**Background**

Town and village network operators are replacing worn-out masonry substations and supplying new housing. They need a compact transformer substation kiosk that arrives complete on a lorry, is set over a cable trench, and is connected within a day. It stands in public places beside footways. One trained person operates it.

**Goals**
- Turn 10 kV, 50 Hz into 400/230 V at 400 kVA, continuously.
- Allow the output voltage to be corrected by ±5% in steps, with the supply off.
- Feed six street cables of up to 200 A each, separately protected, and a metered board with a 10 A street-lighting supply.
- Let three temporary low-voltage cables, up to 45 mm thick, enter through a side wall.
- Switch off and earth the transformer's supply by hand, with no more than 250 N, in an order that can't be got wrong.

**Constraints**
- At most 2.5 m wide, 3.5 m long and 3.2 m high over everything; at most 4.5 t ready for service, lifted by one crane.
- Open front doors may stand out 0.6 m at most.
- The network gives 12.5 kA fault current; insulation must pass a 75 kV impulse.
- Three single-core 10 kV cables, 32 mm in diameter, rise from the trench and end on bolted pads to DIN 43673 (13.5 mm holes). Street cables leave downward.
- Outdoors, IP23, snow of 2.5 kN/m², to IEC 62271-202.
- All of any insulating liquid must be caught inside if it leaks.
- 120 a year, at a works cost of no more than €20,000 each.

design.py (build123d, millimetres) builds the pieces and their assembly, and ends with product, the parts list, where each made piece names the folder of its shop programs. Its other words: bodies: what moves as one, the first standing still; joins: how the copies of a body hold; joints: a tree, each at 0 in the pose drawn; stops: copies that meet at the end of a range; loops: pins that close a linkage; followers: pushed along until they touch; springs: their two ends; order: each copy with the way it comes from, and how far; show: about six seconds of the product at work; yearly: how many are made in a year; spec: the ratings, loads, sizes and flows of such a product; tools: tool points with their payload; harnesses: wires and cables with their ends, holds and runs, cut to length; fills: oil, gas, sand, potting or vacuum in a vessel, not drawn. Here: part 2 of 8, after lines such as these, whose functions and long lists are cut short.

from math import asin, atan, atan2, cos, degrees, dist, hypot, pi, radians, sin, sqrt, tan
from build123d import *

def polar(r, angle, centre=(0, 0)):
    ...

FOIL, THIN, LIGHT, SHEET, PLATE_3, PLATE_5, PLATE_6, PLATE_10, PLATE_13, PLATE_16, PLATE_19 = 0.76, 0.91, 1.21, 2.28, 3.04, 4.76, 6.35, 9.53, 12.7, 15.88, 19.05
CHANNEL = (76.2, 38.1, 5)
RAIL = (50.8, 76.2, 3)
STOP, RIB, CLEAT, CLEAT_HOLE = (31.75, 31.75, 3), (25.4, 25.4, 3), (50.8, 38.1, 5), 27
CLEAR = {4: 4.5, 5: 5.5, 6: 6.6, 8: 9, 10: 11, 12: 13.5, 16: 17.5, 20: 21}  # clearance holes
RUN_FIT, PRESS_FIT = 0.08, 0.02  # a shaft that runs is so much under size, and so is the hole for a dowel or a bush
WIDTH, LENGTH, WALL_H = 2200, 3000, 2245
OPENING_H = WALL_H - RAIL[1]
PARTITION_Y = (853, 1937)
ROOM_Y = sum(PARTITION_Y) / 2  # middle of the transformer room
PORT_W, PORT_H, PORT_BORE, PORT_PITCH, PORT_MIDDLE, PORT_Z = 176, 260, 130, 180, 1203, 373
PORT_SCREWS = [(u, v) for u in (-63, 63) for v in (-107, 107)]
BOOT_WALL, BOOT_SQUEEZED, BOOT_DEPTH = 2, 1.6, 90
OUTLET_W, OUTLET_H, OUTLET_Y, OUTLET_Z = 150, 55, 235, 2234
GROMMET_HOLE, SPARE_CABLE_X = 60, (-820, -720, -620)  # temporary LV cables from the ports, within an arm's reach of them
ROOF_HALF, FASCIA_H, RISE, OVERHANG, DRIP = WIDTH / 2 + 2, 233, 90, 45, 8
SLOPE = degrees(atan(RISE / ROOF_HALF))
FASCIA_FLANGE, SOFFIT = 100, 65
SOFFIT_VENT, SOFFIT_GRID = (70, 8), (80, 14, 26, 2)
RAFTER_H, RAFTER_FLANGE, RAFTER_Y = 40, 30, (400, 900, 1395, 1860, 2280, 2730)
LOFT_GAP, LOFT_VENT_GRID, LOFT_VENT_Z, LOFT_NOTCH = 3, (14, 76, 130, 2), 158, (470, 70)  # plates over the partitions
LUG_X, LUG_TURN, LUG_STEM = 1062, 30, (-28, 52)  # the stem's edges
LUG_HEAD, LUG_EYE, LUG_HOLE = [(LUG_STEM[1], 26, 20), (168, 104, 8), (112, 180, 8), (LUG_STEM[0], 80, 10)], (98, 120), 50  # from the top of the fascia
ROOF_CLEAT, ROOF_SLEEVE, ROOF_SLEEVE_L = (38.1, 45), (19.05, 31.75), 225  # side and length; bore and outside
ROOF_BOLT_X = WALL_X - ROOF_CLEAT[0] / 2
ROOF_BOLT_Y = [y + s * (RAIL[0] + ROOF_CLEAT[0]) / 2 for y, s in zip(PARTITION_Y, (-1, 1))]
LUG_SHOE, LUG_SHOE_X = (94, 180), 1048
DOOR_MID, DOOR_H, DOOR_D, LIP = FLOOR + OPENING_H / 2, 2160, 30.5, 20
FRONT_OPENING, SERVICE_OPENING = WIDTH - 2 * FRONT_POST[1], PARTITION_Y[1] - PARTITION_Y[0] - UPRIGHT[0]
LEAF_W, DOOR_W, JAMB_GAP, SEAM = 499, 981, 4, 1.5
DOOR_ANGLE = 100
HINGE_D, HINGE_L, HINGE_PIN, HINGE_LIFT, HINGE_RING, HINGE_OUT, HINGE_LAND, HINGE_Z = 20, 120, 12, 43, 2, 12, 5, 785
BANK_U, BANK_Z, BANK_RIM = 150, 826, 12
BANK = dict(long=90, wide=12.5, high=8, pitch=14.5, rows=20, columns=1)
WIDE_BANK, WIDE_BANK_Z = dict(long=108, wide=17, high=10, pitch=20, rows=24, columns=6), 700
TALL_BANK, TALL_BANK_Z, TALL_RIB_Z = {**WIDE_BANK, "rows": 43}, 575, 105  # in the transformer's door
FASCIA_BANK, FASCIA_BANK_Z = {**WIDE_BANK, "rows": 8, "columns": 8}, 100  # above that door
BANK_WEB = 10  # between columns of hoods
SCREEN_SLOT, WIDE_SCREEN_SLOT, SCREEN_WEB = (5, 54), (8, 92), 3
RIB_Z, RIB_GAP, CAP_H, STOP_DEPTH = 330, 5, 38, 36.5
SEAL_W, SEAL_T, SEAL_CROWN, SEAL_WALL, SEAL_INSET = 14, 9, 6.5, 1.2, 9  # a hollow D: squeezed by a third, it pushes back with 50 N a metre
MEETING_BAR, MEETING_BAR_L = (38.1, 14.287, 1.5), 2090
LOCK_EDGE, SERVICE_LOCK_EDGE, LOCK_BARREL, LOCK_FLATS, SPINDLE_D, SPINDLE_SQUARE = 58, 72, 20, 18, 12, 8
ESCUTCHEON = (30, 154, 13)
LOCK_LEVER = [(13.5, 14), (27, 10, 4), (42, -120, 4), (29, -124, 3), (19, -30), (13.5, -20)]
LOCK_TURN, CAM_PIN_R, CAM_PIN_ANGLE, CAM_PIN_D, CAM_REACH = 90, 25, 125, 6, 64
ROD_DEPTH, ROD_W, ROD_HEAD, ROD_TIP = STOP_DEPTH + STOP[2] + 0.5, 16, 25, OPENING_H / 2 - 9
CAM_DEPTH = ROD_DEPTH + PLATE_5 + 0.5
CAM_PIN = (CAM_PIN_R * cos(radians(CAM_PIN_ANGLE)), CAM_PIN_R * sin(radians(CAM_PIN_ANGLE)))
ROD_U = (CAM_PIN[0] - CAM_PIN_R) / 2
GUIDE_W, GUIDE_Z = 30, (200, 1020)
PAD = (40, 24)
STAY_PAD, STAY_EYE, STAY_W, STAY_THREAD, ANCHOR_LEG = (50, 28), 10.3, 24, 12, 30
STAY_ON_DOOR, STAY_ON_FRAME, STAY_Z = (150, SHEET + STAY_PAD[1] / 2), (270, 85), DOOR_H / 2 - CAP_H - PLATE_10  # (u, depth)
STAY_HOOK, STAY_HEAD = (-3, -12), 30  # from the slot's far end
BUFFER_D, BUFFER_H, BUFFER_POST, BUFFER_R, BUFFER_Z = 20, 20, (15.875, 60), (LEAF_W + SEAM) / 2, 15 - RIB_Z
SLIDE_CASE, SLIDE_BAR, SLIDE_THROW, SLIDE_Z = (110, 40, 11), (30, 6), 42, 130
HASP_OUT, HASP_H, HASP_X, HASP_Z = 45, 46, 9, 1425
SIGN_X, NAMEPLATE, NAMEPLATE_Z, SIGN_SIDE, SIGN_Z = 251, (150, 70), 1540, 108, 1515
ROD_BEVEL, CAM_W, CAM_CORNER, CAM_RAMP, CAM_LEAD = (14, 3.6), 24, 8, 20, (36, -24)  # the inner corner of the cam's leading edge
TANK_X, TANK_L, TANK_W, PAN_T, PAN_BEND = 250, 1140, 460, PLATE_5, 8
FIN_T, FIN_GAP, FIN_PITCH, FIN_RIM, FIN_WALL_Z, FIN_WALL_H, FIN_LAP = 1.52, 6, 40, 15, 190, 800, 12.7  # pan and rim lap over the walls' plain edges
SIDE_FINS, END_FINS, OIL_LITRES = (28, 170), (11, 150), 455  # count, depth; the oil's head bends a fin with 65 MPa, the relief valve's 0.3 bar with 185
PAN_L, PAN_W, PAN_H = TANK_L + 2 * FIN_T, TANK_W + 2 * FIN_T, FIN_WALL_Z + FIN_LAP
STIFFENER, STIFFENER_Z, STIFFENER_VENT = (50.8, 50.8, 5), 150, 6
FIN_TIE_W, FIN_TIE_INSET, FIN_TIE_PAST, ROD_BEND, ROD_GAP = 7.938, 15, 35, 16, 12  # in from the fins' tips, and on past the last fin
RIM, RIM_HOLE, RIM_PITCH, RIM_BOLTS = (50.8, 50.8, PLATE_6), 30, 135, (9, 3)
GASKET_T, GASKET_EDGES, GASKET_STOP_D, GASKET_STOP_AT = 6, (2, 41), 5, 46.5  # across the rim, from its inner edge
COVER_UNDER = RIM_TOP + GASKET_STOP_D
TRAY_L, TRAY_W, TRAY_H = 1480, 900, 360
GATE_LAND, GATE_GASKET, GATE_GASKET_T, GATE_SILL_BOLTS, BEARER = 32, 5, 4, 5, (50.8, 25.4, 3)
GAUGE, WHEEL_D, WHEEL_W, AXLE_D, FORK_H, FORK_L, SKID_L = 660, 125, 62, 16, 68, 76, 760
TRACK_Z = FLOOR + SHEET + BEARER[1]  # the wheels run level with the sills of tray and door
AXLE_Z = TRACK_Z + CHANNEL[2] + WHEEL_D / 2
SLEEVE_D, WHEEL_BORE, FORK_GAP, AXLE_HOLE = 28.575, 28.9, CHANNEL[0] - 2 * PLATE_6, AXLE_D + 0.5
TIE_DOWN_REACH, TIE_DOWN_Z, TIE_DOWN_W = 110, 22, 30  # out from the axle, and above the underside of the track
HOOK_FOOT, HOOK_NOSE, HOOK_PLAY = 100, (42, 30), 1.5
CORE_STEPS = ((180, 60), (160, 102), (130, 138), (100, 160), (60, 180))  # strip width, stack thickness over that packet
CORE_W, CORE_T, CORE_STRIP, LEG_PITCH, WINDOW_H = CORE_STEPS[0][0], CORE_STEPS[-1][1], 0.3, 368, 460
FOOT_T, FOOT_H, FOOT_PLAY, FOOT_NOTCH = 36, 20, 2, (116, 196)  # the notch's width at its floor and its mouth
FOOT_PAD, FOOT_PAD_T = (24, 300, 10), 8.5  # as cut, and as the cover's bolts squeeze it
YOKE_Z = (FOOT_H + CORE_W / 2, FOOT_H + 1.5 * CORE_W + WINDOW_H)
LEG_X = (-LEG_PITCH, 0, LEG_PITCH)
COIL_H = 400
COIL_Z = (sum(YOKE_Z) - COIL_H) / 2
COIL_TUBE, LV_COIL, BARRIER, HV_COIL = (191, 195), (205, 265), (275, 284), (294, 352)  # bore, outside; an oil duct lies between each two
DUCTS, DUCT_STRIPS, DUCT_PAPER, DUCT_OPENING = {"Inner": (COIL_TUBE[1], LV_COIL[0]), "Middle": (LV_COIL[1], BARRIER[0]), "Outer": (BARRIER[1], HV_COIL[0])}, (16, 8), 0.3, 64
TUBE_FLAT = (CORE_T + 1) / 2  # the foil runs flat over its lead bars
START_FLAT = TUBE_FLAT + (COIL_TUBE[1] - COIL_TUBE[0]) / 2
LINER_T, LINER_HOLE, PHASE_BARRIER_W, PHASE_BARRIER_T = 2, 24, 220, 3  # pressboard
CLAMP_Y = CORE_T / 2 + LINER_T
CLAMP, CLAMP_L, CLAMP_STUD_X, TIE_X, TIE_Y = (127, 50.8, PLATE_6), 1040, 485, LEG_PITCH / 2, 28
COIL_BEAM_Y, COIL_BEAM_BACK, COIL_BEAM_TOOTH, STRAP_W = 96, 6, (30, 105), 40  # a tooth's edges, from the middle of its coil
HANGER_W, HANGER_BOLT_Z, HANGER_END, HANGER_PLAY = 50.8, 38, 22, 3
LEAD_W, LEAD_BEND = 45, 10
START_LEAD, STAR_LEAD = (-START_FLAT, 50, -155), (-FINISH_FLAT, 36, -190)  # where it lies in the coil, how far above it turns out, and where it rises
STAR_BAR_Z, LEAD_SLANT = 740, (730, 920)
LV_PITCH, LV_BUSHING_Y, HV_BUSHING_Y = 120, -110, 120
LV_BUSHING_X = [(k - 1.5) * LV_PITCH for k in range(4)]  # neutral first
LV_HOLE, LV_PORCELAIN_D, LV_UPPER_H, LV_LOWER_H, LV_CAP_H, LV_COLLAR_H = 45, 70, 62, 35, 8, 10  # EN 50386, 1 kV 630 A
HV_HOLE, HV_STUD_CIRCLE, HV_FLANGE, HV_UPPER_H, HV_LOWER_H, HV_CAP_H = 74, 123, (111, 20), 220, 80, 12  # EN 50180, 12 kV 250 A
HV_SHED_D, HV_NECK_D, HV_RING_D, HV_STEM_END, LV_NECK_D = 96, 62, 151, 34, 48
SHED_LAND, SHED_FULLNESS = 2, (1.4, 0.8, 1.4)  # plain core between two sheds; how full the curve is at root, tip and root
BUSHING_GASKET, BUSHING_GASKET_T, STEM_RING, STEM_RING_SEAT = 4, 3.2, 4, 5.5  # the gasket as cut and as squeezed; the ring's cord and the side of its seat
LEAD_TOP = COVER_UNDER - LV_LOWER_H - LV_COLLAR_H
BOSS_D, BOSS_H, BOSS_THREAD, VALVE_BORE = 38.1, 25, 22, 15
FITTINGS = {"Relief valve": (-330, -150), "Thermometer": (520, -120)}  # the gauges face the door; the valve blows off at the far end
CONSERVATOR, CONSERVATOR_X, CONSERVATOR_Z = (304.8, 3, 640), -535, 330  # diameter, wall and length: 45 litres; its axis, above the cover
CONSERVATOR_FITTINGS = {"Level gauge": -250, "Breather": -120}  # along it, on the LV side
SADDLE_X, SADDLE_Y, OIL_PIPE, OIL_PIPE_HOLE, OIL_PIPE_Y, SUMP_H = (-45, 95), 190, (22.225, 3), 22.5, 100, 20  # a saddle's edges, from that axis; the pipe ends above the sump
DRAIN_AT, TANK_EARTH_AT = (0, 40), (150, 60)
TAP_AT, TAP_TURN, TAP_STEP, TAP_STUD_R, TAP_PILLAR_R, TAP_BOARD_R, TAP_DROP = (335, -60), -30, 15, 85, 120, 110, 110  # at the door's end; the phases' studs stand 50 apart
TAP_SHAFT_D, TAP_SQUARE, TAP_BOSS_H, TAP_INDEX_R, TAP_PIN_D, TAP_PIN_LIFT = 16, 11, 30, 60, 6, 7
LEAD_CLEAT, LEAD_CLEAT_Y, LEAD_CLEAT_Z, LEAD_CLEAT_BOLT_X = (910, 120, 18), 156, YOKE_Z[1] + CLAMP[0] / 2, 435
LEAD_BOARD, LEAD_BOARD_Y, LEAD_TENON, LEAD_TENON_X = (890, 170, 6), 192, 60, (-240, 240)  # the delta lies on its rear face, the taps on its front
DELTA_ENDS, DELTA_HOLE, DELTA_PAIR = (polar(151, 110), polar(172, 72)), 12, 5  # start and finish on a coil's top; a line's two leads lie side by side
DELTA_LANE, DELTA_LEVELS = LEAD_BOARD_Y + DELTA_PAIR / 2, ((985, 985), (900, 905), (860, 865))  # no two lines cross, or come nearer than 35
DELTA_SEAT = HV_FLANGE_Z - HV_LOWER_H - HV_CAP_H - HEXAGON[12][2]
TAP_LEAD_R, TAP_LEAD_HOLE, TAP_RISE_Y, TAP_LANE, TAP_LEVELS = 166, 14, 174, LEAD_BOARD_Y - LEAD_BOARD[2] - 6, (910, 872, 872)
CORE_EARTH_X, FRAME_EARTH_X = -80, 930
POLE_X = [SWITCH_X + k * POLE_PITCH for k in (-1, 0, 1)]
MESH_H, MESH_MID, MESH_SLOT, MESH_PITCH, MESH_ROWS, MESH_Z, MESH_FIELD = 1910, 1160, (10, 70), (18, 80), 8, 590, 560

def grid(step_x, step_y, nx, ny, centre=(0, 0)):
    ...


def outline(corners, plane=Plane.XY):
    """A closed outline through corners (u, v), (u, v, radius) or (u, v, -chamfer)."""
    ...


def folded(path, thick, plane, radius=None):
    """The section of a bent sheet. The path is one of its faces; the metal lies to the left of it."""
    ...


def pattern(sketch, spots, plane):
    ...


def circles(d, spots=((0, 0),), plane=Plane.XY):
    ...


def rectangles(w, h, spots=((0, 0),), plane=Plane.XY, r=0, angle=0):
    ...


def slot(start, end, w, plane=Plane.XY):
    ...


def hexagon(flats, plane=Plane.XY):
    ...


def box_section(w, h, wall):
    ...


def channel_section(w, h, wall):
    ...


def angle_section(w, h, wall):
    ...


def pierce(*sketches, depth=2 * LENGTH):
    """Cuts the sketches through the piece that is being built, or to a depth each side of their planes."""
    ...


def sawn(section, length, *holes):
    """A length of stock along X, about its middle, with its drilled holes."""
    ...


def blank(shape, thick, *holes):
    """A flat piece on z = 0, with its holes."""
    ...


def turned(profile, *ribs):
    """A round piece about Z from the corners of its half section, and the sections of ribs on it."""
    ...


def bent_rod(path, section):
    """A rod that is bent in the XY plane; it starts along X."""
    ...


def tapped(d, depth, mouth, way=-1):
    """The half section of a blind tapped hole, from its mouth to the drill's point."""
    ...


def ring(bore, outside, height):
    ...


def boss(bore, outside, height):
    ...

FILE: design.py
def make_cable_boot():  # its tip is cut to the cable on site
    r = PORT_BORE / 2
    with BuildPart() as boot:
        extrude(rectangles(PORT_W - 4, PORT_H - 4, r=4), BOOT_WALL)
        pierce(circles(PORT_BORE), circles(CLEAR[6], PORT_SCREWS))
        revolve(outline([(r, 0), (r, -BOOT_DEPTH / 3), (12, BOOT_WALL - BOOT_DEPTH), (0, BOOT_WALL - BOOT_DEPTH), (0, -BOOT_DEPTH), (13, -BOOT_DEPTH),
                         (r + BOOT_WALL, -BOOT_DEPTH / 3 - 1), (r + BOOT_WALL, 0)], Plane.XZ), Axis.Z)
    return boot.part


def make_membrane_grommet():
    r = GROMMET_HOLE / 2
    return turned([(0, 0), (r - 4, 0), (r - 4, -7), (r, -7), (r + 1.5, -PLATE_3), (r, -PLATE_3), (r, 0), (r + 5, 0), (r + 5, 3), (r - 4, 3), (r - 4, 1.5), (0, 1.5)])


def make_outlet_flap():  # slit rubber behind the street-lighting outlet
    return blank(rectangles(OUTLET_W + 30, OUTLET_H + 30, r=4), 3, rectangles(OUTLET_W - 20, 2.5))


# ======== Roof

def gable_outline(half, low):
    return outline([(-half, 0), (half, 0), (half, low), (0, low + half * RISE / ROOF_HALF), (-half, low)], Plane.XZ)


def make_gable():
    with BuildPart() as gable:
        extrude(folded([(0, FASCIA_H + RISE), (0, 0), (SOFFIT, 0)], SHEET, Plane.YZ), ROOF_HALF, both=True)
        extrude(gable_outline(ROOF_HALF, FASCIA_H), SOFFIT, both=True, mode=Mode.INTERSECT)
        pierce(rectangles(*SOFFIT_VENT, grid(*SOFFIT_GRID, (0, OVERHANG / 2 + 4))))  # warm air leaves under the overhang
    return gable.part


def make_fascia():
    half = LENGTH / 2 + OVERHANG - SHEET
    with BuildPart() as fascia:
        extrude(folded([(0, FASCIA_H), (0, 0), (FASCIA_FLANGE, 0)], SHEET, Plane.YZ), half, both=True)
        pierce(rectangles(2 * SOFFIT, 5 * SHEET, [(-half, 0), (half, 0)], Plane.XZ))  # room for the gables' soffits
        pierce(circles(ROOF_SLEEVE[0], [(s * (y - LENGTH / 2), ROOF_HALF - ROOF_BOLT_X) for y in ROOF_BOLT_Y for s in (-1, 1)]))  # holes for either side
    return fascia.part


def make_vented_fascia():
    with BuildPart() as fascia:
        add(make_fascia())
        pierce(Plane.XZ * bank_windows(FASCIA_BANK, [(ROOM_Y - LENGTH / 2, FASCIA_BANK_Z)]))
    return fascia.part


def loft_plate(*holes):
    """Carries a partition on up to the roof sheets, and lifts off with the roof."""
    half, flange, shoe = ROOF_HALF - SHEET, ROOF_HALF - FASCIA_FLANGE - LOFT_GAP, SHEET + PLATE_19 + LOFT_GAP
    side = [(flange, LOFT_GAP), (flange, shoe), (half, shoe), (half, FASCIA_H + SHEET * RISE / ROOF_HALF)]
    return blank(outline([*side, (0, FASCIA_H + RISE), *((-x, z) for x, z in reversed(side))]), SHEET, *holes)


def make_hv_loft_plate():
    return loft_plate()


def make_lv_loft_plate():  # warm air passes it, a finger doesn't; the bars' clamp shuts its notch
    return loft_plate(rectangles(*LOFT_NOTCH, [(TANK_X, LOFT_NOTCH[1] / 2)]), rectangles(*MESH_SLOT, grid(*LOFT_VENT_GRID, (0, LOFT_VENT_Z))))


def make_rafter():
    half = ROOF_HALF - SHEET
    with BuildPart() as rafter:
        extrude(folded([(0, RAFTER_H + RISE), (0, 0), (RAFTER_FLANGE, 0)], SHEET, Plane.YZ), half, both=True)
        extrude(gable_outline(half, RAFTER_H + SHEET * RISE / ROOF_HALF), RAFTER_FLANGE, both=True, mode=Mode.INTERSECT)
    return rafter.part


def make_right_roof_sheet():
    """X runs down the slope from the ridge; the lifting lugs and the bolts' sleeves are seal welded into it."""
    w, lug, bolt = (x / cos(radians(SLOPE)) for x in (ROOF_HALF + DRIP, LUG_X, ROOF_BOLT_X - SHEET / 2 * sin(radians(SLOPE))))
    slots = [rectangles(LUG_STEM[1] - LUG_STEM[0] + 1.2, PLATE_13 + 0.5, [polar(sum(LUG_STEM) / 2, 180 + s * LUG_TURN, (lug, y))], angle=s * LUG_TURN) for y, s in zip(PARTITION_Y, (-1, 1))]
    return blank(rectangles(w, LENGTH + 2 * (OVERHANG + DRIP), [(w / 2, LENGTH / 2)]), SHEET, *slots, circles(ROOF_SLEEVE[1] + 0.25, [(bolt, y) for y in ROOF_BOLT_Y]))


def make_left_roof_sheet():
    with BuildPart() as sheet:
        mirror(make_right_roof_sheet(), Plane.YZ)
    return sheet.part


def make_roof_lug():  # leans toward the crane's hook; an upright sling bends its stem with 92 MPa
    head = [(u, FASCIA_H + v, r) for u, v, r in LUG_HEAD]
    return blank(outline([*((u, SHEET + PLATE_19) for u in LUG_STEM), *head]), PLATE_13, circles(LUG_HOLE, [(LUG_EYE[0], FASCIA_H + LUG_EYE[1])]))


def make_lug_shoe():  # leads the sling's pull from the lug into the bolt, past the thin fascia
    return blank(rectangles(*LUG_SHOE, r=6), PLATE_19, circles(ROOF_SLEEVE[0], [(ROOF_BOLT_X - LUG_SHOE_X, 0)]))


def make_roof_sleeve():  # the bolt goes in from above, so that the roof comes off without a reach over the switchgear
    return ring(*ROOF_SLEEVE, ROOF_SLEEVE_L)


def make_roof_cleat():  # tapped M16; welded into the corner between a side rail and a cross rail
    side, length = ROOF_CLEAT
    return blank(rectangles(side, side), length, circles(16))


# ======== Doors: X across, Y up, Z outward, the face at z = 0

def bank_size(long, wide, high, pitch, rows, columns):
    return columns * (long + BANK_WEB) - BANK_WEB, (rows - 1) * pitch + wide


def door_pan(w, h, *holes):
    edge = w / 2
    path = [(edge - LIP, -DOOR_D), (edge, -DOOR_D), (edge, 0), (-edge, 0), (-edge, -DOOR_D), (LIP - edge, -DOOR_D)]
    with BuildPart() as pan:
        extrude(folded(path, SHEET, Plane.XZ), h / 2, both=True)
        pierce(*holes)
    return pan.part


def bank_windows(bank, spots):
    w, h = bank_size(**bank)
    return rectangles(w + 2, h + 2, spots)


def lock_hole(u):
    """Round with two flats, so that the lock's barrel can't turn."""
    with BuildSketch() as sketch:
        with Locations((u, 0)):
            Circle(LOCK_BARREL / 2 + 0.15)
            Rectangle(LOCK_FLATS + 0.3, 2 * LOCK_BARREL, mode=Mode.INTERSECT)
    return sketch.sketch


def make_leaf():
    return door_pan(LEAF_W, DOOR_H, bank_windows(BANK, grid(2 * BANK_U, 2 * BANK_Z, 2, 2)))


def make_lock_leaf():
    return door_pan(LEAF_W, DOOR_H, bank_windows(BANK, grid(2 * BANK_U, 2 * BANK_Z, 2, 2)), lock_hole(LEAF_W / 2 - LOCK_EDGE))


def make_service_door():  # hangs either way up
    return door_pan(DOOR_W, DOOR_H, bank_windows(WIDE_BANK, grid(0, 2 * WIDE_BANK_Z, 1, 2)), lock_hole(DOOR_W / 2 - SERVICE_LOCK_EDGE))


def make_transformer_door():
    return door_pan(DOOR_W, DOOR_H, bank_windows(TALL_BANK, grid(0, 2 * TALL_BANK_Z, 1, 2)), lock_hole(DOOR_W / 2 - SERVICE_LOCK_EDGE))


def hood(long, wide, high):
    """The room under a louvre: highest along its lower, open edge, falling to the other three."""
    with BuildPart() as wedge:
        extrude(outline([(-wide / 2, 0), (wide / 2, 0), (-wide / 2, high)], Plane.YZ), long / 2, both=True)
        extrude(outline([(-long / 2, 0), (long / 2, 0), (0, long / 2)], Plane.XZ), wide, both=True, mode=Mode.INTERSECT)
    return wedge.part


def louvre_bank(long, wide, high, pitch, rows, columns, fields=(0,)):
    w, h = bank_size(long, wide, high, pitch, rows, columns)
    form, spots = hood(long, wide, high), [spot for u in fields for spot in grid(long + BANK_WEB, pitch, columns, rows, (u, 0))]
    with BuildPart() as bank:
        extrude(rectangles(w + 2 * (max(fields) + BANK_RIM), h + 2 * BANK_RIM), LIGHT)
        with Locations(*[(x, y, LIGHT) for x, y in spots]):
            add(form)
        with Locations(*spots):
            add(form, mode=Mode.SUBTRACT)
    return bank.part


def make_louvre():  # an insert with both banks of a leaf's end, as punched work bends to 1250 only
    return louvre_bank(**BANK, fields=(-BANK_U, BANK_U))


def make_wide_louvre():
    return louvre_bank(**WIDE_BANK)


def make_tall_louvre():
    return louvre_bank(**TALL_BANK)


def make_fascia_louvre():
    return louvre_bank(**FASCIA_BANK)


def screen_grid(bank, opening):
    steps = [size + SCREEN_WEB for size in opening]
    return [*steps, *(int(size / pitch) for size, pitch in zip(bank_size(**bank), steps))]


def vent_screen(bank, opening, fields=(0,)):
    w, h = bank_size(**bank)
    slots = [spot for u in fields for spot in grid(*screen_grid(bank, opening), (u, 0))]
    return blank(rectangles(w + 2 * (max(fields) + BANK_RIM), h + 2 * BANK_RIM), THIN, rectangles(*opening, slots))


def make_vent_screen():  # behind both banks at one end of a leaf
    return vent_screen(BANK, SCREEN_SLOT, (-BANK_U, BANK_U))


def make_wide_vent_screen():
    return vent_screen(WIDE_BANK, WIDE_SCREEN_SLOT)


def make_tall_vent_screen():
    return vent_screen(TALL_BANK, WIDE_SCREEN_SLOT)


def make_fascia_vent_screen():
    return vent_screen(FASCIA_BANK, MESH_SLOT)


def make_leaf_rib():
    return sawn(angle_section(*RIB), LEAF_W - 2 * RIB_GAP)


def make_door_rib():
    return sawn(angle_section(*RIB), DOOR_W - 2 * RIB_GAP)


def end_cap(w):
    """A channel that shuts the end of a pan; its back lies flush between the lips, and presses on the seal as they do."""
    with BuildPart() as cap:
        extrude(folded([(-CAP_H, -SHEET), (-CAP_H, -DOOR_D), (0, -DOOR_D), (0, -SHEET)], SHEET, Plane.YZ), w / 2 - RIB_GAP, both=True)
        pierce(rectangles(2 * LIP + 1, 4 * SHEET + 1, grid(w, 0, 2, 1, (0, -DOOR_D)), Plane.XZ))
    return cap.part


def make_leaf_cap():
    return end_cap(LEAF_W)


def make_door_cap():
    return end_cap(DOOR_W)


def make_jamb_stop():
    return sawn(angle_section(*STOP), OPENING_H - 2 * STOP[0])


def make_long_stop():
    return sawn(angle_section(*STOP), FRONT_OPENING - 1)


def make_short_stop():
    return sawn(angle_section(*STOP), SERVICE_OPENING - 1)


def seal_frame(opening, inset):
    w, h = (size - 2 * (SEAL_INSET + inset) for size in (opening, OPENING_H))
    wide = SEAL_W - 2 * inset
    with BuildPart() as frame:
        extrude(rectangles(w, h, plane=Plane.XY.offset(inset)), SEAL_T - 2 * inset)
        pierce(rectangles(w - 2 * wide, h - 2 * wide))
        fillet(frame.edges().group_by(Axis.Z)[-1], SEAL_CROWN - inset)
    return frame.part


def door_seal(opening):
    with BuildPart() as seal:
        add(seal_frame(opening, 0))
        add(seal_frame(opening, SEAL_WALL), mode=Mode.SUBTRACT)
    return seal.part


def make_front_seal():
    return door_seal(FRONT_OPENING)


def make_service_seal():
    return door_seal(SERVICE_OPENING)


def make_meeting_bar():  # the right pair shuts on it and the cam turns behind it
    return sawn(box_section(*MEETING_BAR), MEETING_BAR_L)


def hinge_half(side):
    """Half a drop-section hinge, its two welding lands meeting toward +X; side -1 is the lower half."""
    r, tip, seat = HINGE_D / 2, (HINGE_OUT * sqrt(2), 0), side * HINGE_RING / 2
    with BuildPart() as half:
        revolve(outline([(0, seat), (r, seat), (r, side * HINGE_L / 2, 4), (0, side * HINGE_L / 2)], Plane.YZ), Axis.Z)
        drop = [polar(r - 0.5, -60), polar(HINGE_LAND, -135, tip), tip, polar(HINGE_LAND, 135, tip), polar(r - 0.5, 60)]
        extrude(outline(drop, Plane.XY.offset(seat)), side * (HINGE_L / 2 - 6))
    return half.part


def make_hinge_pin_half():
    with BuildPart() as half:
        add(hinge_half(-1))
        low, r = -HINGE_RING / 2, HINGE_PIN / 2
        revolve(outline([(0, low), (HINGE_D / 2 - 1, low), (HINGE_D / 2 - 1, -low), (r, -low), (r, HINGE_LIFT - 2), (r - 2, HINGE_LIFT), (0, HINGE_LIFT)], Plane.XZ), Axis.Z)
    return half.part


def make_hinge_socket_half():
    with BuildPart() as half:
        add(hinge_half(1))
        pierce(circles(HINGE_PIN + 0.2), depth=HINGE_LIFT + 2)
    return half.part


def make_lock_housing():
    w, h, t = ESCUTCHEON
    with BuildPart() as housing:
        extrude(circles(LOCK_BARREL), 2 - ROD_DEPTH)
        extrude(rectangles(LOCK_FLATS, 2 * LOCK_BARREL), -ROD_DEPTH, mode=Mode.INTERSECT)
        extrude(rectangles(w, h, [(0, 18 - h / 2)], r=8), t)
        fillet(housing.edges().group_by(Axis.Z)[-1], 3)
        pierce(circles(SPINDLE_D + 0.1))
    return housing.part


def make_lock_handle():
    end = CAM_DEPTH + PLATE_5 - 0.2
    with BuildPart() as handle:
        extrude(outline([(v, u, *r) for u, v, *r in LOCK_LEVER], Plane.YZ), 11, both=True)
        extrude(circles(SPINDLE_D, plane=Plane.XY.offset(-CAM_DEPTH)), CAM_DEPTH + LOCK_LEVER[0][0])
        extrude(circles(LOCK_BARREL, plane=Plane.XY.offset(ESCUTCHEON[2])), 1)
        extrude(rectangles(SPINDLE_SQUARE, SPINDLE_SQUARE), -end)
        pierce(circles(6, plane=Plane.XY.offset(-end)), depth=14)
    return handle.part


def cam_pins():
    return [CAM_PIN, (-CAM_PIN[0], -CAM_PIN[1])]


def cam_tip():
    lead, back = CAM_LEAD[1], CAM_W / 2
    return [CAM_LEAD, (CAM_REACH - CAM_CORNER, lead), (CAM_REACH, lead + CAM_CORNER), (CAM_REACH, back - CAM_CORNER), (CAM_REACH - CAM_CORNER, back)]


def latch_cam(ramped=()):
    corners = [Vector(*corner, PLATE_5 - ROD_BEVEL[1]) for corner in ramped]
    with BuildPart() as cam:
        extrude(outline([(-CAM_W / 2, -CAM_W / 2, 8), (CAM_LEAD[0], -CAM_W / 2, 2), *cam_tip(), (-CAM_W / 2, CAM_W / 2)]), PLATE_5)
        for start, end in zip(corners, corners[1:]):
            split(bisect_by=Plane(Plane(start, end - start).location * Rot(CAM_RAMP, 0, 0)), keep=Keep.BOTTOM)
        extrude(slot(*cam_pins(), 18), PLATE_5)
        pierce(rectangles(SPINDLE_SQUARE + 0.2, SPINDLE_SQUARE + 0.2), circles(CAM_PIN_D - PRESS_FIT, cam_pins()))
    return cam.part


def make_latch_cam():  # the ramps along its leading edge and round its tip draw the door onto its seal
    return latch_cam(cam_tip())


def make_cam_pin():
    return blank(circles(CAM_PIN_D), 10)


def latch_rod_blank():  # the cam's pin runs in the cross slot
    tip, head, shank, swing = ROD_TIP - CAM_PIN[1], ROD_HEAD / 2, ROD_W / 2, CAM_PIN[0] - ROD_U + 0.3
    with BuildPart() as rod:
        extrude(outline([(-head, -10, 3), (head, -10, 3), (head, 12), (shank, 24), (shank, tip), (-shank, tip), (-shank, 24), (-head, 12)]), PLATE_5)
        pierce(slot((-swing, 0), (swing, 0), CAM_PIN_D + 0.3))
    return rod.part


def make_latch_rod():  # the ramp at its tip draws the door onto its seal
    with BuildPart() as rod:
        add(latch_rod_blank())
        chamfer(rod.edges().filter_by(Axis.X).group_by(Axis.Y)[-1].sort_by(Axis.Z)[-1], *ROD_BEVEL, reference=rod.faces().sort_by(Axis.Z)[-1])
    return rod.part


def make_rod_guide():  # stands on the skin; Y runs inward
    rod = ROD_DEPTH - SHEET + PLATE_5 / 2
    return blank(outline([(-GUIDE_W / 2, 0), (GUIDE_W / 2, 0), (GUIDE_W / 2, rod + 9, 3), (-GUIDE_W / 2, rod + 9, 3)]), PLATE_5, rectangles(ROD_W + 0.5, PLATE_5 + 0.5, [(0, rod)]))


def make_weld_pad():  # behind a stop, as the cam's keeper
    return blank(rectangles(*PAD, r=2), PLATE_5)


def make_stay_pad():  # tapped M8; in the corner between a door's skin and its top cap
    return blank(rectangles(*STAY_PAD, r=2), PLATE_10, circles(8))


def stay_anchor_blank():  # X runs inward, and Y up from the stay
    leg, rail, low, high = ANCHOR_LEG / 2, RAIL[0] - STAY_ON_FRAME[1], OPENING_H / 2 + 5 - STAY_Z, OPENING_H / 2 + RAIL[1] - 5 - STAY_Z
    with BuildPart() as anchor:
        extrude(outline([(-leg, 0), (leg, 0), (leg, high, -ANCHOR_LEG), (rail, high), (rail, low), (-leg, low, 4)]), PLATE_19 / 2, both=True)
    return anchor.part


def make_stay_anchor():  # tapped M8; it hangs from the whole height of the rail, round the stop
    with BuildPart() as anchor:
        add(stay_anchor_blank())
        revolve(outline([(0, 0), *tapped(8, STAY_THREAD, 0, 1)]), Axis.Y, mode=Mode.SUBTRACT)
    return anchor.part


def make_door_stay():  # the slot's far end stops the open door; pushed aside, its hook holds the door against the wind
    u, v = STAY_ON_DOOR[0], STAY_ON_DOOR[1] + HINGE_OUT
    swung = polar(hypot(u, v), degrees(atan2(v, u)) - DOOR_ANGLE, (0, -HINGE_OUT))
    shut, wide = dist(STAY_ON_DOOR, STAY_ON_FRAME), dist(swung, STAY_ON_FRAME)
    end, hook = (wide - 0.15, 0), (wide + STAY_HOOK[0], STAY_HOOK[1])
    with BuildPart() as stay:
        extrude(slot((0, 0), end, STAY_W), PLATE_10)
        extrude(slot(end, hook, STAY_HEAD), PLATE_10)
        pierce(circles(STAY_EYE), slot((shut - 5, 0), end, STAY_EYE), slot(end, hook, STAY_EYE))
    return stay.part


def make_buffer_post():  # tapped M6; one carries the buffer, and its fellow on the folding leaf strikes it
    d, high = BUFFER_POST
    return turned([(0, 0), (d / 2, 0), (d / 2, high), *tapped(6, STAY_THREAD, high)])


def make_rubber_buffer():
    return turned([(0, -10), (3, -10), (3, 0), (BUFFER_D / 2, 0), (BUFFER_D / 2, BUFFER_H), (0, BUFFER_H)])


def slide_sleeve(start, end):
    with BuildPart() as sleeve:
        extrude(rectangles(end - start, SLIDE_CASE[1], [((start + end) / 2, 0)]), SLIDE_CASE[2])
        pierce(rectangles(SLIDE_BAR[0] + 0.4, SLIDE_BAR[1] + 0.4, [(0, SLIDE_CASE[2] / 2)], Plane.YZ))
    return sleeve.part


def make_slide_bolt_case():
    with BuildPart() as case:
        add(slide_sleeve(-SLIDE_CASE[0], -2))
        pierce(slot((-30 - SLIDE_THROW, 0), (-30, 0), 8.1, Plane.XY.offset(SLIDE_CASE[2])), depth=4)
    return case.part


def make_slide_bolt_bar():
    with BuildPart() as bar:
        extrude(rectangles(*SLIDE_BAR, [(0, SLIDE_CASE[2] / 2)], Plane.YZ.offset(SLIDE_THROW - 3)), -SLIDE_CASE[0])
        extrude(circles(8, [(-30, 0)], Plane.XY.offset(SLIDE_CASE[2] / 2)), 22)
    return bar.part


def make_slide_bolt_keeper():
    return slide_sleeve(2, SLIDE_THROW - 4)


def make_hasp():  # Y runs outward
    return blank(outline([(-HASP_H / 2, 0), (HASP_H / 2, 0), (HASP_H / 2, HASP_OUT, 8), (-HASP_H / 2, HASP_OUT, 8)]), PLATE_5, circles(14, [(0, HASP_OUT - 17)]))


def make_nameplate():
    return blank(rectangles(*NAMEPLATE, r=2), THIN)


def make_warning_sign():
    return blank(outline([(*polar(SIGN_SIDE / sqrt(3), a), 5) for a in (90, 210, 330)]), THIN)


# ======== Transformer: tank and undercarriage

def make_oil_tray():
    with BuildPart() as tray:
        extrude(folded([(-TRAY_W / 2, TRAY_H), (-TRAY_W / 2, 0), (TRAY_W / 2, 0), (TRAY_W / 2, TRAY_H)], SHEET, Plane.YZ), TRAY_L / 2, both=True)
    return tray.part


def tray_end(thick, *holes):
    return blank(rectangles(TRAY_W, TRAY_H, [(0, TRAY_H / 2)]), thick, *holes)


def make_oil_tray_end():
    return tray_end(SHEET)


def gate_bolts():
    span, rise = TRAY_W - GATE_LAND, TRAY_H - GATE_LAND
    return grid(span / (GATE_SILL_BOLTS - 1), 0, GATE_SILL_BOLTS, 1, (0, GATE_LAND / 2)) + grid(span, rise / 2, 2, 2, (0, GATE_LAND / 2 + 0.75 * rise))


def gateway():
    return rectangles(TRAY_W - 2 * GATE_LAND, 2 * (TRAY_H - GATE_LAND), [(0, TRAY_H)], r=8)


def make_tray_flange():  # tapped M8
    return tray_end(PLATE_10, gateway(), circles(8, gate_bolts()))


def make_tray_gasket():
    return tray_end(GATE_GASKET, gateway(), circles(CLEAR[8], gate_bolts()))


def make_tray_gate():  # with it off, the transformer rolls out through its door
    return tray_end(PLATE_6, circles(CLEAR[8], gate_bolts()))


def make_track_bearer():
    return sawn(box_section(*BEARER), TRAY_L - 10)


def make_track():
    return sawn(channel_section(*CHANNEL), TRAY_L - 10, circles(CLEAR[12], [(GAUGE / 2 + TIE_DOWN_REACH, TIE_DOWN_Z)], Plane.XZ))


def make_skid_hook():  # stops a far wheel and reaches over its skid; Y runs up from the track
    (reach, thick), under = HOOK_NOSE, WHEEL_D / 2 + FORK_H + CHANNEL[1] + HOOK_PLAY
    return blank(outline([(-HOOK_FOOT, 0), (0, 0), (0, under, 4), (reach, under, -5), (reach, under + thick, 5), (-reach, under + thick, 20)]), PLATE_10)


def make_tie_down():  # from a near axle to the track: holds the transformer down, along and across on the road
    ends = [(0, 0), (TIE_DOWN_REACH, TRACK_Z + TIE_DOWN_Z - AXLE_Z)]
    return blank(slot(*ends, TIE_DOWN_W), PLATE_6, circles(AXLE_HOLE), circles(CLEAR[12], ends[1:]))


def make_tank_pan():
    with BuildPart() as pan:
        extrude(folded([(PAN_W / 2, PAN_H), (PAN_W / 2, 0), (-PAN_W / 2, 0), (-PAN_W / 2, PAN_H)], PAN_T, Plane.YZ, PAN_BEND), PAN_L / 2, both=True)
    return pan.part


def pan_end(*holes):
    return blank(rectangles(PAN_W + 2 * PAN_T, PAN_H + PAN_T, [(0, (PAN_H - PAN_T) / 2)]), PAN_T, *holes)


def make_pan_end():
    return pan_end()


def make_pan_drain_end():
    return pan_end(circles(BOSS_THREAD + 1, [DRAIN_AT]))


def tank_stiffener(inside):
    """Mitred tube round the pan, which takes the push of the oil off the lower edge of the fin walls; Y runs outward."""
    half, w = inside / 2 + PAN_T, STIFFENER[0]
    with BuildPart() as tube:
        extrude(box_section(*STIFFENER), half + w, both=True)
        extrude(outline([(w / 2 - half, -w), (half - w / 2, -w), (half + 1.5 * w, w), (-half - 1.5 * w, w)]), STIFFENER[1], both=True, mode=Mode.INTERSECT)
        extrude(circles(STIFFENER_VENT), -STIFFENER[1], mode=Mode.SUBTRACT)
    return tube.part


def make_side_stiffener():
    return tank_stiffener(PAN_L)


def make_end_stiffener():
    return tank_stiffener(PAN_W)


def fin_wall(length, count, depth):
    spots, high = grid(FIN_PITCH, 0, count, 1, (0, FIN_WALL_H / 2)), FIN_WALL_H - 2 * FIN_RIM
    with BuildPart() as wall:
        extrude(rectangles(length, FIN_WALL_H, [(0, FIN_WALL_H / 2)], Plane.XZ), -FIN_T)
        extrude(rectangles(FIN_GAP + 2 * FIN_T, high, spots, Plane.XZ), -depth)
        pierce(rectangles(FIN_GAP, high - 2 * FIN_T, spots, Plane.XZ), depth=depth - FIN_T)
    return wall.part


def make_side_fin_wall():
    return fin_wall(TANK_L, *SIDE_FINS)


def make_end_fin_wall():
    return fin_wall(PAN_W, *END_FINS)


def fin_tie_path():
    x, y = (size / 2 + depth - FIN_TIE_INSET for size, (_, depth) in ((TANK_L, END_FINS), (TANK_W, SIDE_FINS)))
    side, end = ((count - 1) * FIN_PITCH / 2 + FIN_TIE_PAST for count, _ in (SIDE_FINS, END_FINS))
    return [(ROD_GAP / 2, -y), (side, -y), (x, -end), (x, end), (side, y), (ROD_GAP / 2, y)]


def make_fin_tie():  # runs half round the tank, welded to the end of every fin, so that the fins can't sway
    return bent_rod(fin_tie_path(), rectangles(FIN_TIE_W, FIN_TIE_W))


def tank_rim(inside, bolts):
    """Mitred angle; Y runs outward and Z down."""
    half, w = inside / 2, RIM[0]
    with BuildPart() as rim:
        extrude(angle_section(*RIM), half + w, both=True)
        extrude(outline([(-half, 0), (half, 0), (half + w, w), (-half - w, w)]), RIM[1], mode=Mode.INTERSECT)
        pierce(circles(CLEAR[10], grid(RIM_PITCH, 0, bolts, 1, (0, RIM_HOLE))))
    return rim.part


def make_side_rim():
    return tank_rim(PAN_L, RIM_BOLTS[0])


def make_end_rim():
    return tank_rim(PAN_W, RIM_BOLTS[1])


def cover_bolt_rows():
    return [row for s in (-1, 1) for row in (grid(RIM_PITCH, 0, RIM_BOLTS[0], 1, (0, s * (PAN_W / 2 + RIM_HOLE))), grid(0, RIM_PITCH, 1, RIM_BOLTS[1], (s * (PAN_L / 2 + RIM_HOLE), 0)))]


def cover_bolts():
    return [spot for row in cover_bolt_rows() for spot in row]


def make_cover_gasket():
    inner, outer = (rectangles(PAN_L + 2 * edge, PAN_W + 2 * edge, r=r) for edge, r in zip(GASKET_EDGES, (2, 12)))
    return blank(outer, GASKET_T, inner, circles(CLEAR[10], cover_bolts()))


def gasket_stop_path():
    x, y = PAN_L / 2 + GASKET_STOP_AT, PAN_W / 2 + GASKET_STOP_AT
    return [(ROD_GAP / 2, -y), (x, -y), (x, y), (-x, y), (-x, -y), (-ROD_GAP / 2, -y)]


def make_gasket_stop():  # the cover is drawn down onto it, which squeezes the gasket by a sixth
    return bent_rod(gasket_stop_path(), circles(GASKET_STOP_D))

def make_tank_cover():
    return blank(rectangles(PAN_L + 2 * RIM[0], PAN_W + 2 * RIM[0], r=8), PLATE_6, circles(CLEAR[10], cover_bolts()),
                 circles(LV_HOLE, [(x, LV_BUSHING_Y) for x in LV_BUSHING_X]), circles(HV_HOLE, [(x - TANK_X, HV_BUSHING_Y) for x in POLE_X]),
                 circles(BOSS_THREAD + 1, FITTINGS.values()), circles(OIL_PIPE_HOLE, [(CONSERVATOR_X, OIL_PIPE_Y)]), circles(TAP_SHAFT_D + 0.5, [TAP_AT]))


def make_skid():
    return sawn(channel_section(*CHANNEL), SKID_L)


def make_wheel_cheek():
    return blank(outline([(-FORK_L / 2, FORK_H), (-20, -24, 12), (20, -24, 12), (FORK_L / 2, FORK_H)]), PLATE_6, circles(AXLE_HOLE))


def make_wheel():  # runs loose on the bright sleeve
    r, half = WHEEL_D / 2, WHEEL_W / 2
    return turned([(WHEEL_BORE / 2, -half, -1), (r, -half, -3), (r, half, -3), (WHEEL_BORE / 2, half, -1)])


def make_axle_sleeve():
    return ring(AXLE_HOLE, SLEEVE_D, FORK_GAP)


def make_tank_boss():  # tapped M22 x 1.5
    return boss(BOSS_THREAD, BOSS_D, BOSS_H)


def make_cover_lug():  # over the hangers, in the plane of the slings
    return blank(outline([(-55, 0), (55, 0), (35, 90, 25), (-35, 90, 25)]), PLATE_10, circles(36, [(0, 52)]))


def make_conservator():  # takes up the oil's 8% of swell, so that the fins bear its head only; Y is up
    d, wall, long = CONSERVATOR
    with BuildPart() as drum:
        extrude(circles(d), long / 2, both=True)
        pierce(circles(d - 2 * wall))
        extrude(circles(BOSS_THREAD + 1, [(0, -y) for y in CONSERVATOR_FITTINGS.values()], Plane.XZ), -d, mode=Mode.SUBTRACT)
        extrude(circles(OIL_PIPE_HOLE, [(0, -OIL_PIPE_Y)], Plane.XZ), d, mode=Mode.SUBTRACT)
    return drum.part


def make_conservator_end():
    return blank(circles(CONSERVATOR[0] + 2 * PLATE_5), PLATE_5)


def make_conservator_saddle():
    near, far = SADDLE_X
    return blank(outline([(near, 0), (far, 0), (far, CONSERVATOR_Z), (near, CONSERVATOR_Z)]), PLATE_6, circles(CONSERVATOR[0], [(0, CONSERVATOR_Z)]))


def make_oil_pipe():  # from the cover's underside, so that no air stays under it
    d, wall = OIL_PIPE
    return ring(d - 2 * wall, d, PLATE_6 + CONSERVATOR_Z - CONSERVATOR[0] / 2 + SUMP_H)


def screwed_fitting(body, tail=()):
    """A fitting with a male M22 x 1.5 under its hexagon: the half sections above and below."""
    with BuildPart() as fitting:
        revolve(outline([*(tail or [(0, -16)]), (BOSS_THREAD / 2, -16), (BOSS_THREAD / 2, 12), *body], Plane.XZ), Axis.Z)
        extrude(hexagon(30), 12)
    return fitting.part


def make_relief_valve():
    return screwed_fitting([(18, 12), (18, 70), (26, 70), (26, 95, 6), (0, 95)], [(0, 70), (VALVE_BORE / 2, 70), (VALVE_BORE / 2, -16)])


def dial_gauge(stem_d, stem_l):
    d, deep, middle = 80, 24, [(0, 75)]
    with BuildPart() as gauge:
        extrude(circles(d, middle, Plane.YZ), deep / 2, both=True)
        fillet(gauge.edges().filter_by(GeomType.CIRCLE), 2)
        pierce(circles(d - 10, middle, Plane.YZ.offset(deep / 2)), depth=2)
        add(screwed_fitting([(7, 14), (7, 40), (0, 40)], [(0, -stem_l), (stem_d / 2, -stem_l), (stem_d / 2, -16)]))
    return gauge.part


def make_level_gauge():  # its float runs in the stem
    return dial_gauge(18, 300)


def make_thermometer():
    return dial_gauge(10, 140)


def make_breather():  # dries the air that the conservator draws; its boss is also the filler
    return screwed_fitting([(16, 12), (35, 30), (35, 130), (39, 130), (39, 150, 6), (0, 150)], [(0, 30), (VALVE_BORE / 2, 30), (VALVE_BORE / 2, -16)])


def make_drain_valve():
    return screwed_fitting([(16, 12), (16, 42), (20, 42), (20, 62, 2), (0, 62)], [(0, 42), (VALVE_BORE / 2, 42), (VALVE_BORE / 2, -16)])


# ======== Transformer: core, coils and leads

def core_stack(plane, length, mitres):
    """Stepped packets of strip, lying square to Y, with their ends cut at 45 degrees."""
    with BuildPart() as stack:
        for width, thick in CORE_STEPS:
            extrude(rectangles(*((thick, width) if plane == Plane.YZ else (width, thick)), plane=plane), length / 2, both=True)
        extrude(outline(mitres, Plane.XZ), CORE_T, both=True, mode=Mode.INTERSECT)
    return stack.part


def make_yoke():
    h = CORE_W / 2
    return core_stack(Plane.YZ, 2 * LEG_PITCH + CORE_W, [(-LEG_PITCH - h, -h), (LEG_PITCH + h, -h), (LEG_PITCH - h, h), (h, h), (0, 0), (-h, h), (h - LEG_PITCH, h)])


def make_outer_leg():
    h, z = CORE_W / 2, WINDOW_H / 2
    return core_stack(Plane.XY, WINDOW_H + 2 * CORE_W, [(h, -z - CORE_W), (h, z + CORE_W), (-h, z), (-h, -z)])


def make_centre_leg():
    h, z = CORE_W / 2, WINDOW_H / 2
    return core_stack(Plane.XY, WINDOW_H + CORE_W, [(0, -z - h), (h, -z), (h, z), (0, z + h), (-h, z), (-h, -z)])


def make_core_foot():
    """A cradle across the pan: it bears the yoke and both lower clamps, and keeps the core from swinging on the road. Y is up."""
    half, top = TANK_W / 2 - FOOT_PLAY, YOKE_Z[0] - CLAMP[0] / 2
    side = [(half, FOOT_PAD_T), (half, top), (FOOT_NOTCH[1] / 2, top), (FOOT_NOTCH[0] / 2, FOOT_H - LINER_T, 10)]
    return blank(outline([*side, *((-u, *rest) for u, *rest in reversed(side))]), FOOT_T)


def make_foot_pad():  # gives, so that the cover reaches its stop whatever the tank's height
    return blank(rectangles(*FOOT_PAD[:2], r=4), FOOT_PAD[2])


def core_earth_spot():
    return CORE_EARTH_X + 40, -20


def make_yoke_liner():  # keeps clamps and straps off the strips' edges
    side = [(CORE_STEPS[1][1] / 2, CORE_W / 2), (CORE_T / 2, CLAMP[0] / 2), (CORE_T / 2, -CLAMP[0] / 2)]
    with BuildPart() as liner:
        extrude(folded([*((-y, z) for y, z in reversed(side)), *side], LINER_T, Plane.YZ), LEG_PITCH + CORE_W / 2, both=True)
        pierce(circles(LINER_HOLE, [core_earth_spot()]))
    return liner.part


def make_yoke_clamp():
    """The flange at -Y bears on a coil beam; the tie rods pass through both."""
    return sawn(channel_section(*CLAMP), CLAMP_L, circles(CLEAR[16], grid(2 * CLAMP_STUD_X, 0, 2, 1)), circles(CLEAR[12], grid(2 * CLAMP_STUD_X, 0, 2, 1, (0, HANGER_BOLT_Z))),
                circles(CLEAR[12], grid(2 * TIE_X, 0, 2, 1, (0, TIE_Y)), Plane.XZ), circles(6, grid(2 * LEAD_CLEAT_BOLT_X, 0, 2, 1, (0, TIE_Y)), Plane.XZ))


def delta_leads(line):
    """Dyn11: a line takes the start of its own coil and the finish of the one before. Gives each lead's coil, its root there, and its level on the board."""
    return [(coil, (LEG_X[coil] + x, y), DELTA_LEVELS[line][k]) for k, (x, y) in enumerate(DELTA_ENDS) for coil in [(line - k) % 3]]


def lead_cleat_bolts():
    return grid(2 * LEAD_CLEAT_BOLT_X, 0, 2, 1, (0, CLAMP_Y + TIE_Y))


def make_lead_cleat():  # lies on the rear top clamp and keeps the rising HV leads apart and off the steel
    (long, wide, thick), board = LEAD_CLEAT, LEAD_BOARD[2]
    mortises = [slot(*grid(LEAD_TENON, 0, 2, 1, (x, LEAD_BOARD_Y - board / 2)), board + 0.6) for x in LEAD_TENON_X]
    return blank(rectangles(long, wide, [(0, LEAD_CLEAT_Y)], r=8), thick, rectangles(STRAP_W + 16, 2 * CLAMP[1] + 10, grid(2 * TIE_X, 0, 2, 1, (0, CLAMP_Y)), r=8), *mortises,
                 circles(CLEAR[6], lead_cleat_bolts()), circles(TAP_LEAD_HOLE, [(x, TAP_RISE_Y) for x in LEG_X]),
                 circles(DELTA_HOLE, [(x, DELTA_LANE) for line in range(3) for _, (x, _), _ in delta_leads(line)]))


def make_lead_board():  # stands in the cleat; each line passes through it to its bushing
    long, high, thick = LEAD_BOARD
    with BuildPart() as board:
        extrude(rectangles(long, high, [(0, high / 2)], r=5), thick)
        extrude(rectangles(LEAD_TENON, 2 * LEAD_CLEAT[2], [(x, 0) for x in LEAD_TENON_X]), thick)
        pierce(circles(DELTA_HOLE + DELTA_PAIR, [(x - TANK_X, DELTA_SEAT - LEAD_CLEAT_Z - LEAD_CLEAT[2]) for x in POLE_X]))
    return board.part


def make_yoke_strap():  # the tie rods draw it down on the top yoke and its clamps
    side = [(CLAMP_Y + CLAMP[1], 0), (CLAMP_Y + 2 * LINER_T, 0), (CORE_STEPS[1][1] / 2 + LINER_T, (CORE_W - CLAMP[0]) / 2 + LINER_T)]
    with BuildPart() as strap:
        extrude(folded([*((-y, z) for y, z in side), *reversed(side)], PLATE_5, Plane.YZ), STRAP_W / 2, both=True)
        pierce(circles(CLEAR[12], grid(0, 2 * (CLAMP_Y + TIE_Y), 1, 2)))
    return strap.part


def flat_sided_coil(bore, outside, flat):
    """Wound on a mandrel with one flat, which lies toward -Y."""
    with BuildPart() as coil:
        for d, mode in ((outside, Mode.ADD), (bore, Mode.SUBTRACT)):
            with BuildSketch():
                Circle(d / 2)
                split(bisect_by=Plane.XZ.offset(flat + (d - bore) / 2), keep=Keep.BOTTOM)
            extrude(amount=COIL_H, mode=mode)
    return coil.part


def make_coil_tube():
    return flat_sided_coil(*COIL_TUBE, TUBE_FLAT)


def make_lv_coil():  # the first turn is welded to the phase lead in its bore, the last to the star lead outside, each along the foil's whole width
    return flat_sided_coil(*LV_COIL, START_FLAT + PLATE_6)


def make_coil_barrier():
    return ring(*BARRIER, COIL_H)


def make_hv_coil():
    return ring(*HV_COIL, COIL_H)


def duct_mat(bore, outside):
    """Pressboard strips on a band of paper, wrapped round a winding; the two beside the LV coil stop short of its leads."""
    count, wide = DUCT_STRIPS
    with BuildPart() as mat:
        with BuildSketch():
            Circle(bore / 2 + DUCT_PAPER)
            with PolarLocations(bore / 2, count):
                Rectangle(2 * (outside - bore), wide)
            Circle(outside / 2, mode=Mode.INTERSECT)
            Circle(bore / 2, mode=Mode.SUBTRACT)
            if outside < HV_COIL[0]:
                Rectangle(DUCT_OPENING, outside, align=(Align.CENTER, Align.MAX), mode=Mode.SUBTRACT)
        extrude(amount=COIL_H)
    return mat.part


def make_phase_barrier():  # straddles the lower yoke and stands on the coil beams
    top, foot, half = WINDOW_H / 2, YOKE_Z[0] + CLAMP[0] / 2 + COIL_BEAM_BACK - sum(YOKE_Z) / 2, PHASE_BARRIER_W / 2
    side = [(half, top, 5), (half, foot), (CORE_T / 2, foot), (CORE_STEPS[2][1] / 2, -top)]
    return blank(outline([*side, *((-u, *rest) for u, *rest in reversed(side))]), PHASE_BARRIER_T)


def coil_beam_blank():
    """Lies on a clamp's flange. Its teeth press the coils' ends, and oil and leads pass between them."""
    (near, far), back, high = COIL_BEAM_TOOTH, COIL_BEAM_BACK, COIL_Z - YOKE_Z[0] - CLAMP[0] / 2
    teeth = [corner for x in LEG_X for a, b in ((x - far, x - near), (x + near, x + far)) for corner in ((a, back, 7), (a, high), (b, high), (b, back, 7))]
    return blank(outline([(teeth[0][0], 0), (teeth[-1][0], 0), *teeth[-2:0:-1]]), FOOT_T)


def make_coil_beam():
    with BuildPart() as beam:
        add(coil_beam_blank())
        pierce(circles(CLEAR[12], grid(2 * TIE_X, 0, 2, 1, (0, CLAMP_Y + TIE_Y - COIL_BEAM_Y)), Plane.XZ))
    return beam.part


def coil_lead(flat, leaves, above, rises, bushing_x):
    """A lead cut to a flat outline. It runs up the whole height of the coil, and is bent round the clamp to a bushing's stem."""
    stub, pad = COIL_Z + COIL_H + above, LEAD_TOP - PLATE_6
    with BuildPart() as lead:
        extrude(folded([(leaves, COIL_Z), (leaves, stub), (rises, stub), (rises, pad), (LV_BUSHING_Y + LEAD_W / 2, pad)], PLATE_6, Plane.YZ, LEAD_BEND), TANK_L / 2, both=True)
        extrude(flat, TANK_W, mode=Mode.INTERSECT)
        pierce(circles(CLEAR[20], [(bushing_x, LV_BUSHING_Y)], Plane.XY.offset(pad)), depth=2 * PLATE_6)
    return lead.part


def phase_lead(phase):
    low, high = LEG_X[phase] + LEAD_W / 2, LV_BUSHING_X[phase + 1] + LEAD_W / 2
    flat = folded([(low, COIL_Z), (low, LEAD_SLANT[0]), (high, LEAD_SLANT[1]), (high, COVER_UNDER)], LEAD_W, Plane.XZ, LEAD_BEND)
    return coil_lead(flat, *START_LEAD, LV_BUSHING_X[phase + 1])


def make_lead_a():
    return phase_lead(0)


def make_lead_b():
    return phase_lead(1)


def make_lead_c():
    return phase_lead(2)


def make_star_lead():
    half = LEAD_W / 2
    legs = [(x + u, z) for x in LEG_X for u, z in ((-half, STAR_BAR_Z - half), (-half, COIL_Z), (half, COIL_Z), (half, STAR_BAR_Z - half))][1:-1]
    riser = [(LV_BUSHING_X[0] + u, z) for u, z in ((half, STAR_BAR_Z + half), (half, COVER_UNDER), (-half, COVER_UNDER), (-half, STAR_BAR_Z + half))]
    return coil_lead(outline([*legs, (legs[-1][0], STAR_BAR_Z + half), *riser, (legs[0][0], STAR_BAR_Z + half)], Plane.XZ), *STAR_LEAD, LV_BUSHING_X[0])


def make_hanger():  # the core hangs from the cover on four of them; their slots are set to the depth of the tank
    length = COVER_UNDER - YOKE_Z[1] - HANGER_BOLT_Z + HANGER_END
    return blank(rectangles(HANGER_W, length, [(0, length / 2 - HANGER_END)]), PLATE_6, slot((0, -HANGER_PLAY), (0, HANGER_PLAY), CLEAR[12]))


# ======== Transformer: bushings and tap switch

def sheds(core, tip, start, pitch, count):
    """The sections of a row of sheds, from the lowest upward. Each flows out of the core and round its tip in one curve."""
    root = (pitch - SHED_LAND) / 2
    with BuildSketch() as shed:
        with BuildLine():
            flanks = Spline((core / 2, -root), (tip / 2, 0), (core / 2, root), tangents=[(0, 1)] * 3, tangent_scalars=SHED_FULLNESS)
            Line(flanks @ 1, flanks @ 0)
        make_face()
    return pattern(shed.sketch, [(0, start + k * pitch) for k in range(count)], Plane.XZ)


def make_lv_gasket():
    return ring(LV_HOLE - 1, LV_PORCELAIN_D, BUSHING_GASKET)


def make_lv_upper_porcelain():
    r, spigot, neck = LV_PORCELAIN_D / 2, LV_HOLE / 2 - 1, LV_NECK_D / 2
    return turned([(11, -24), (spigot, -24, -2), (spigot, 0), (r, 0), (r, 12, 4), (neck, 18, 3), (neck, LV_UPPER_H, -2), (11, LV_UPPER_H)], sheds(LV_NECK_D, LV_PORCELAIN_D, 42, 26, 1))


def make_lv_lower_porcelain():
    r = LV_PORCELAIN_D / 2
    return turned([(11, -LV_LOWER_H), (24, -LV_LOWER_H, 3), (r, -18, 5), (r, 0), (LV_HOLE / 2, 0), (LV_HOLE / 2, -17), (11, -17)])
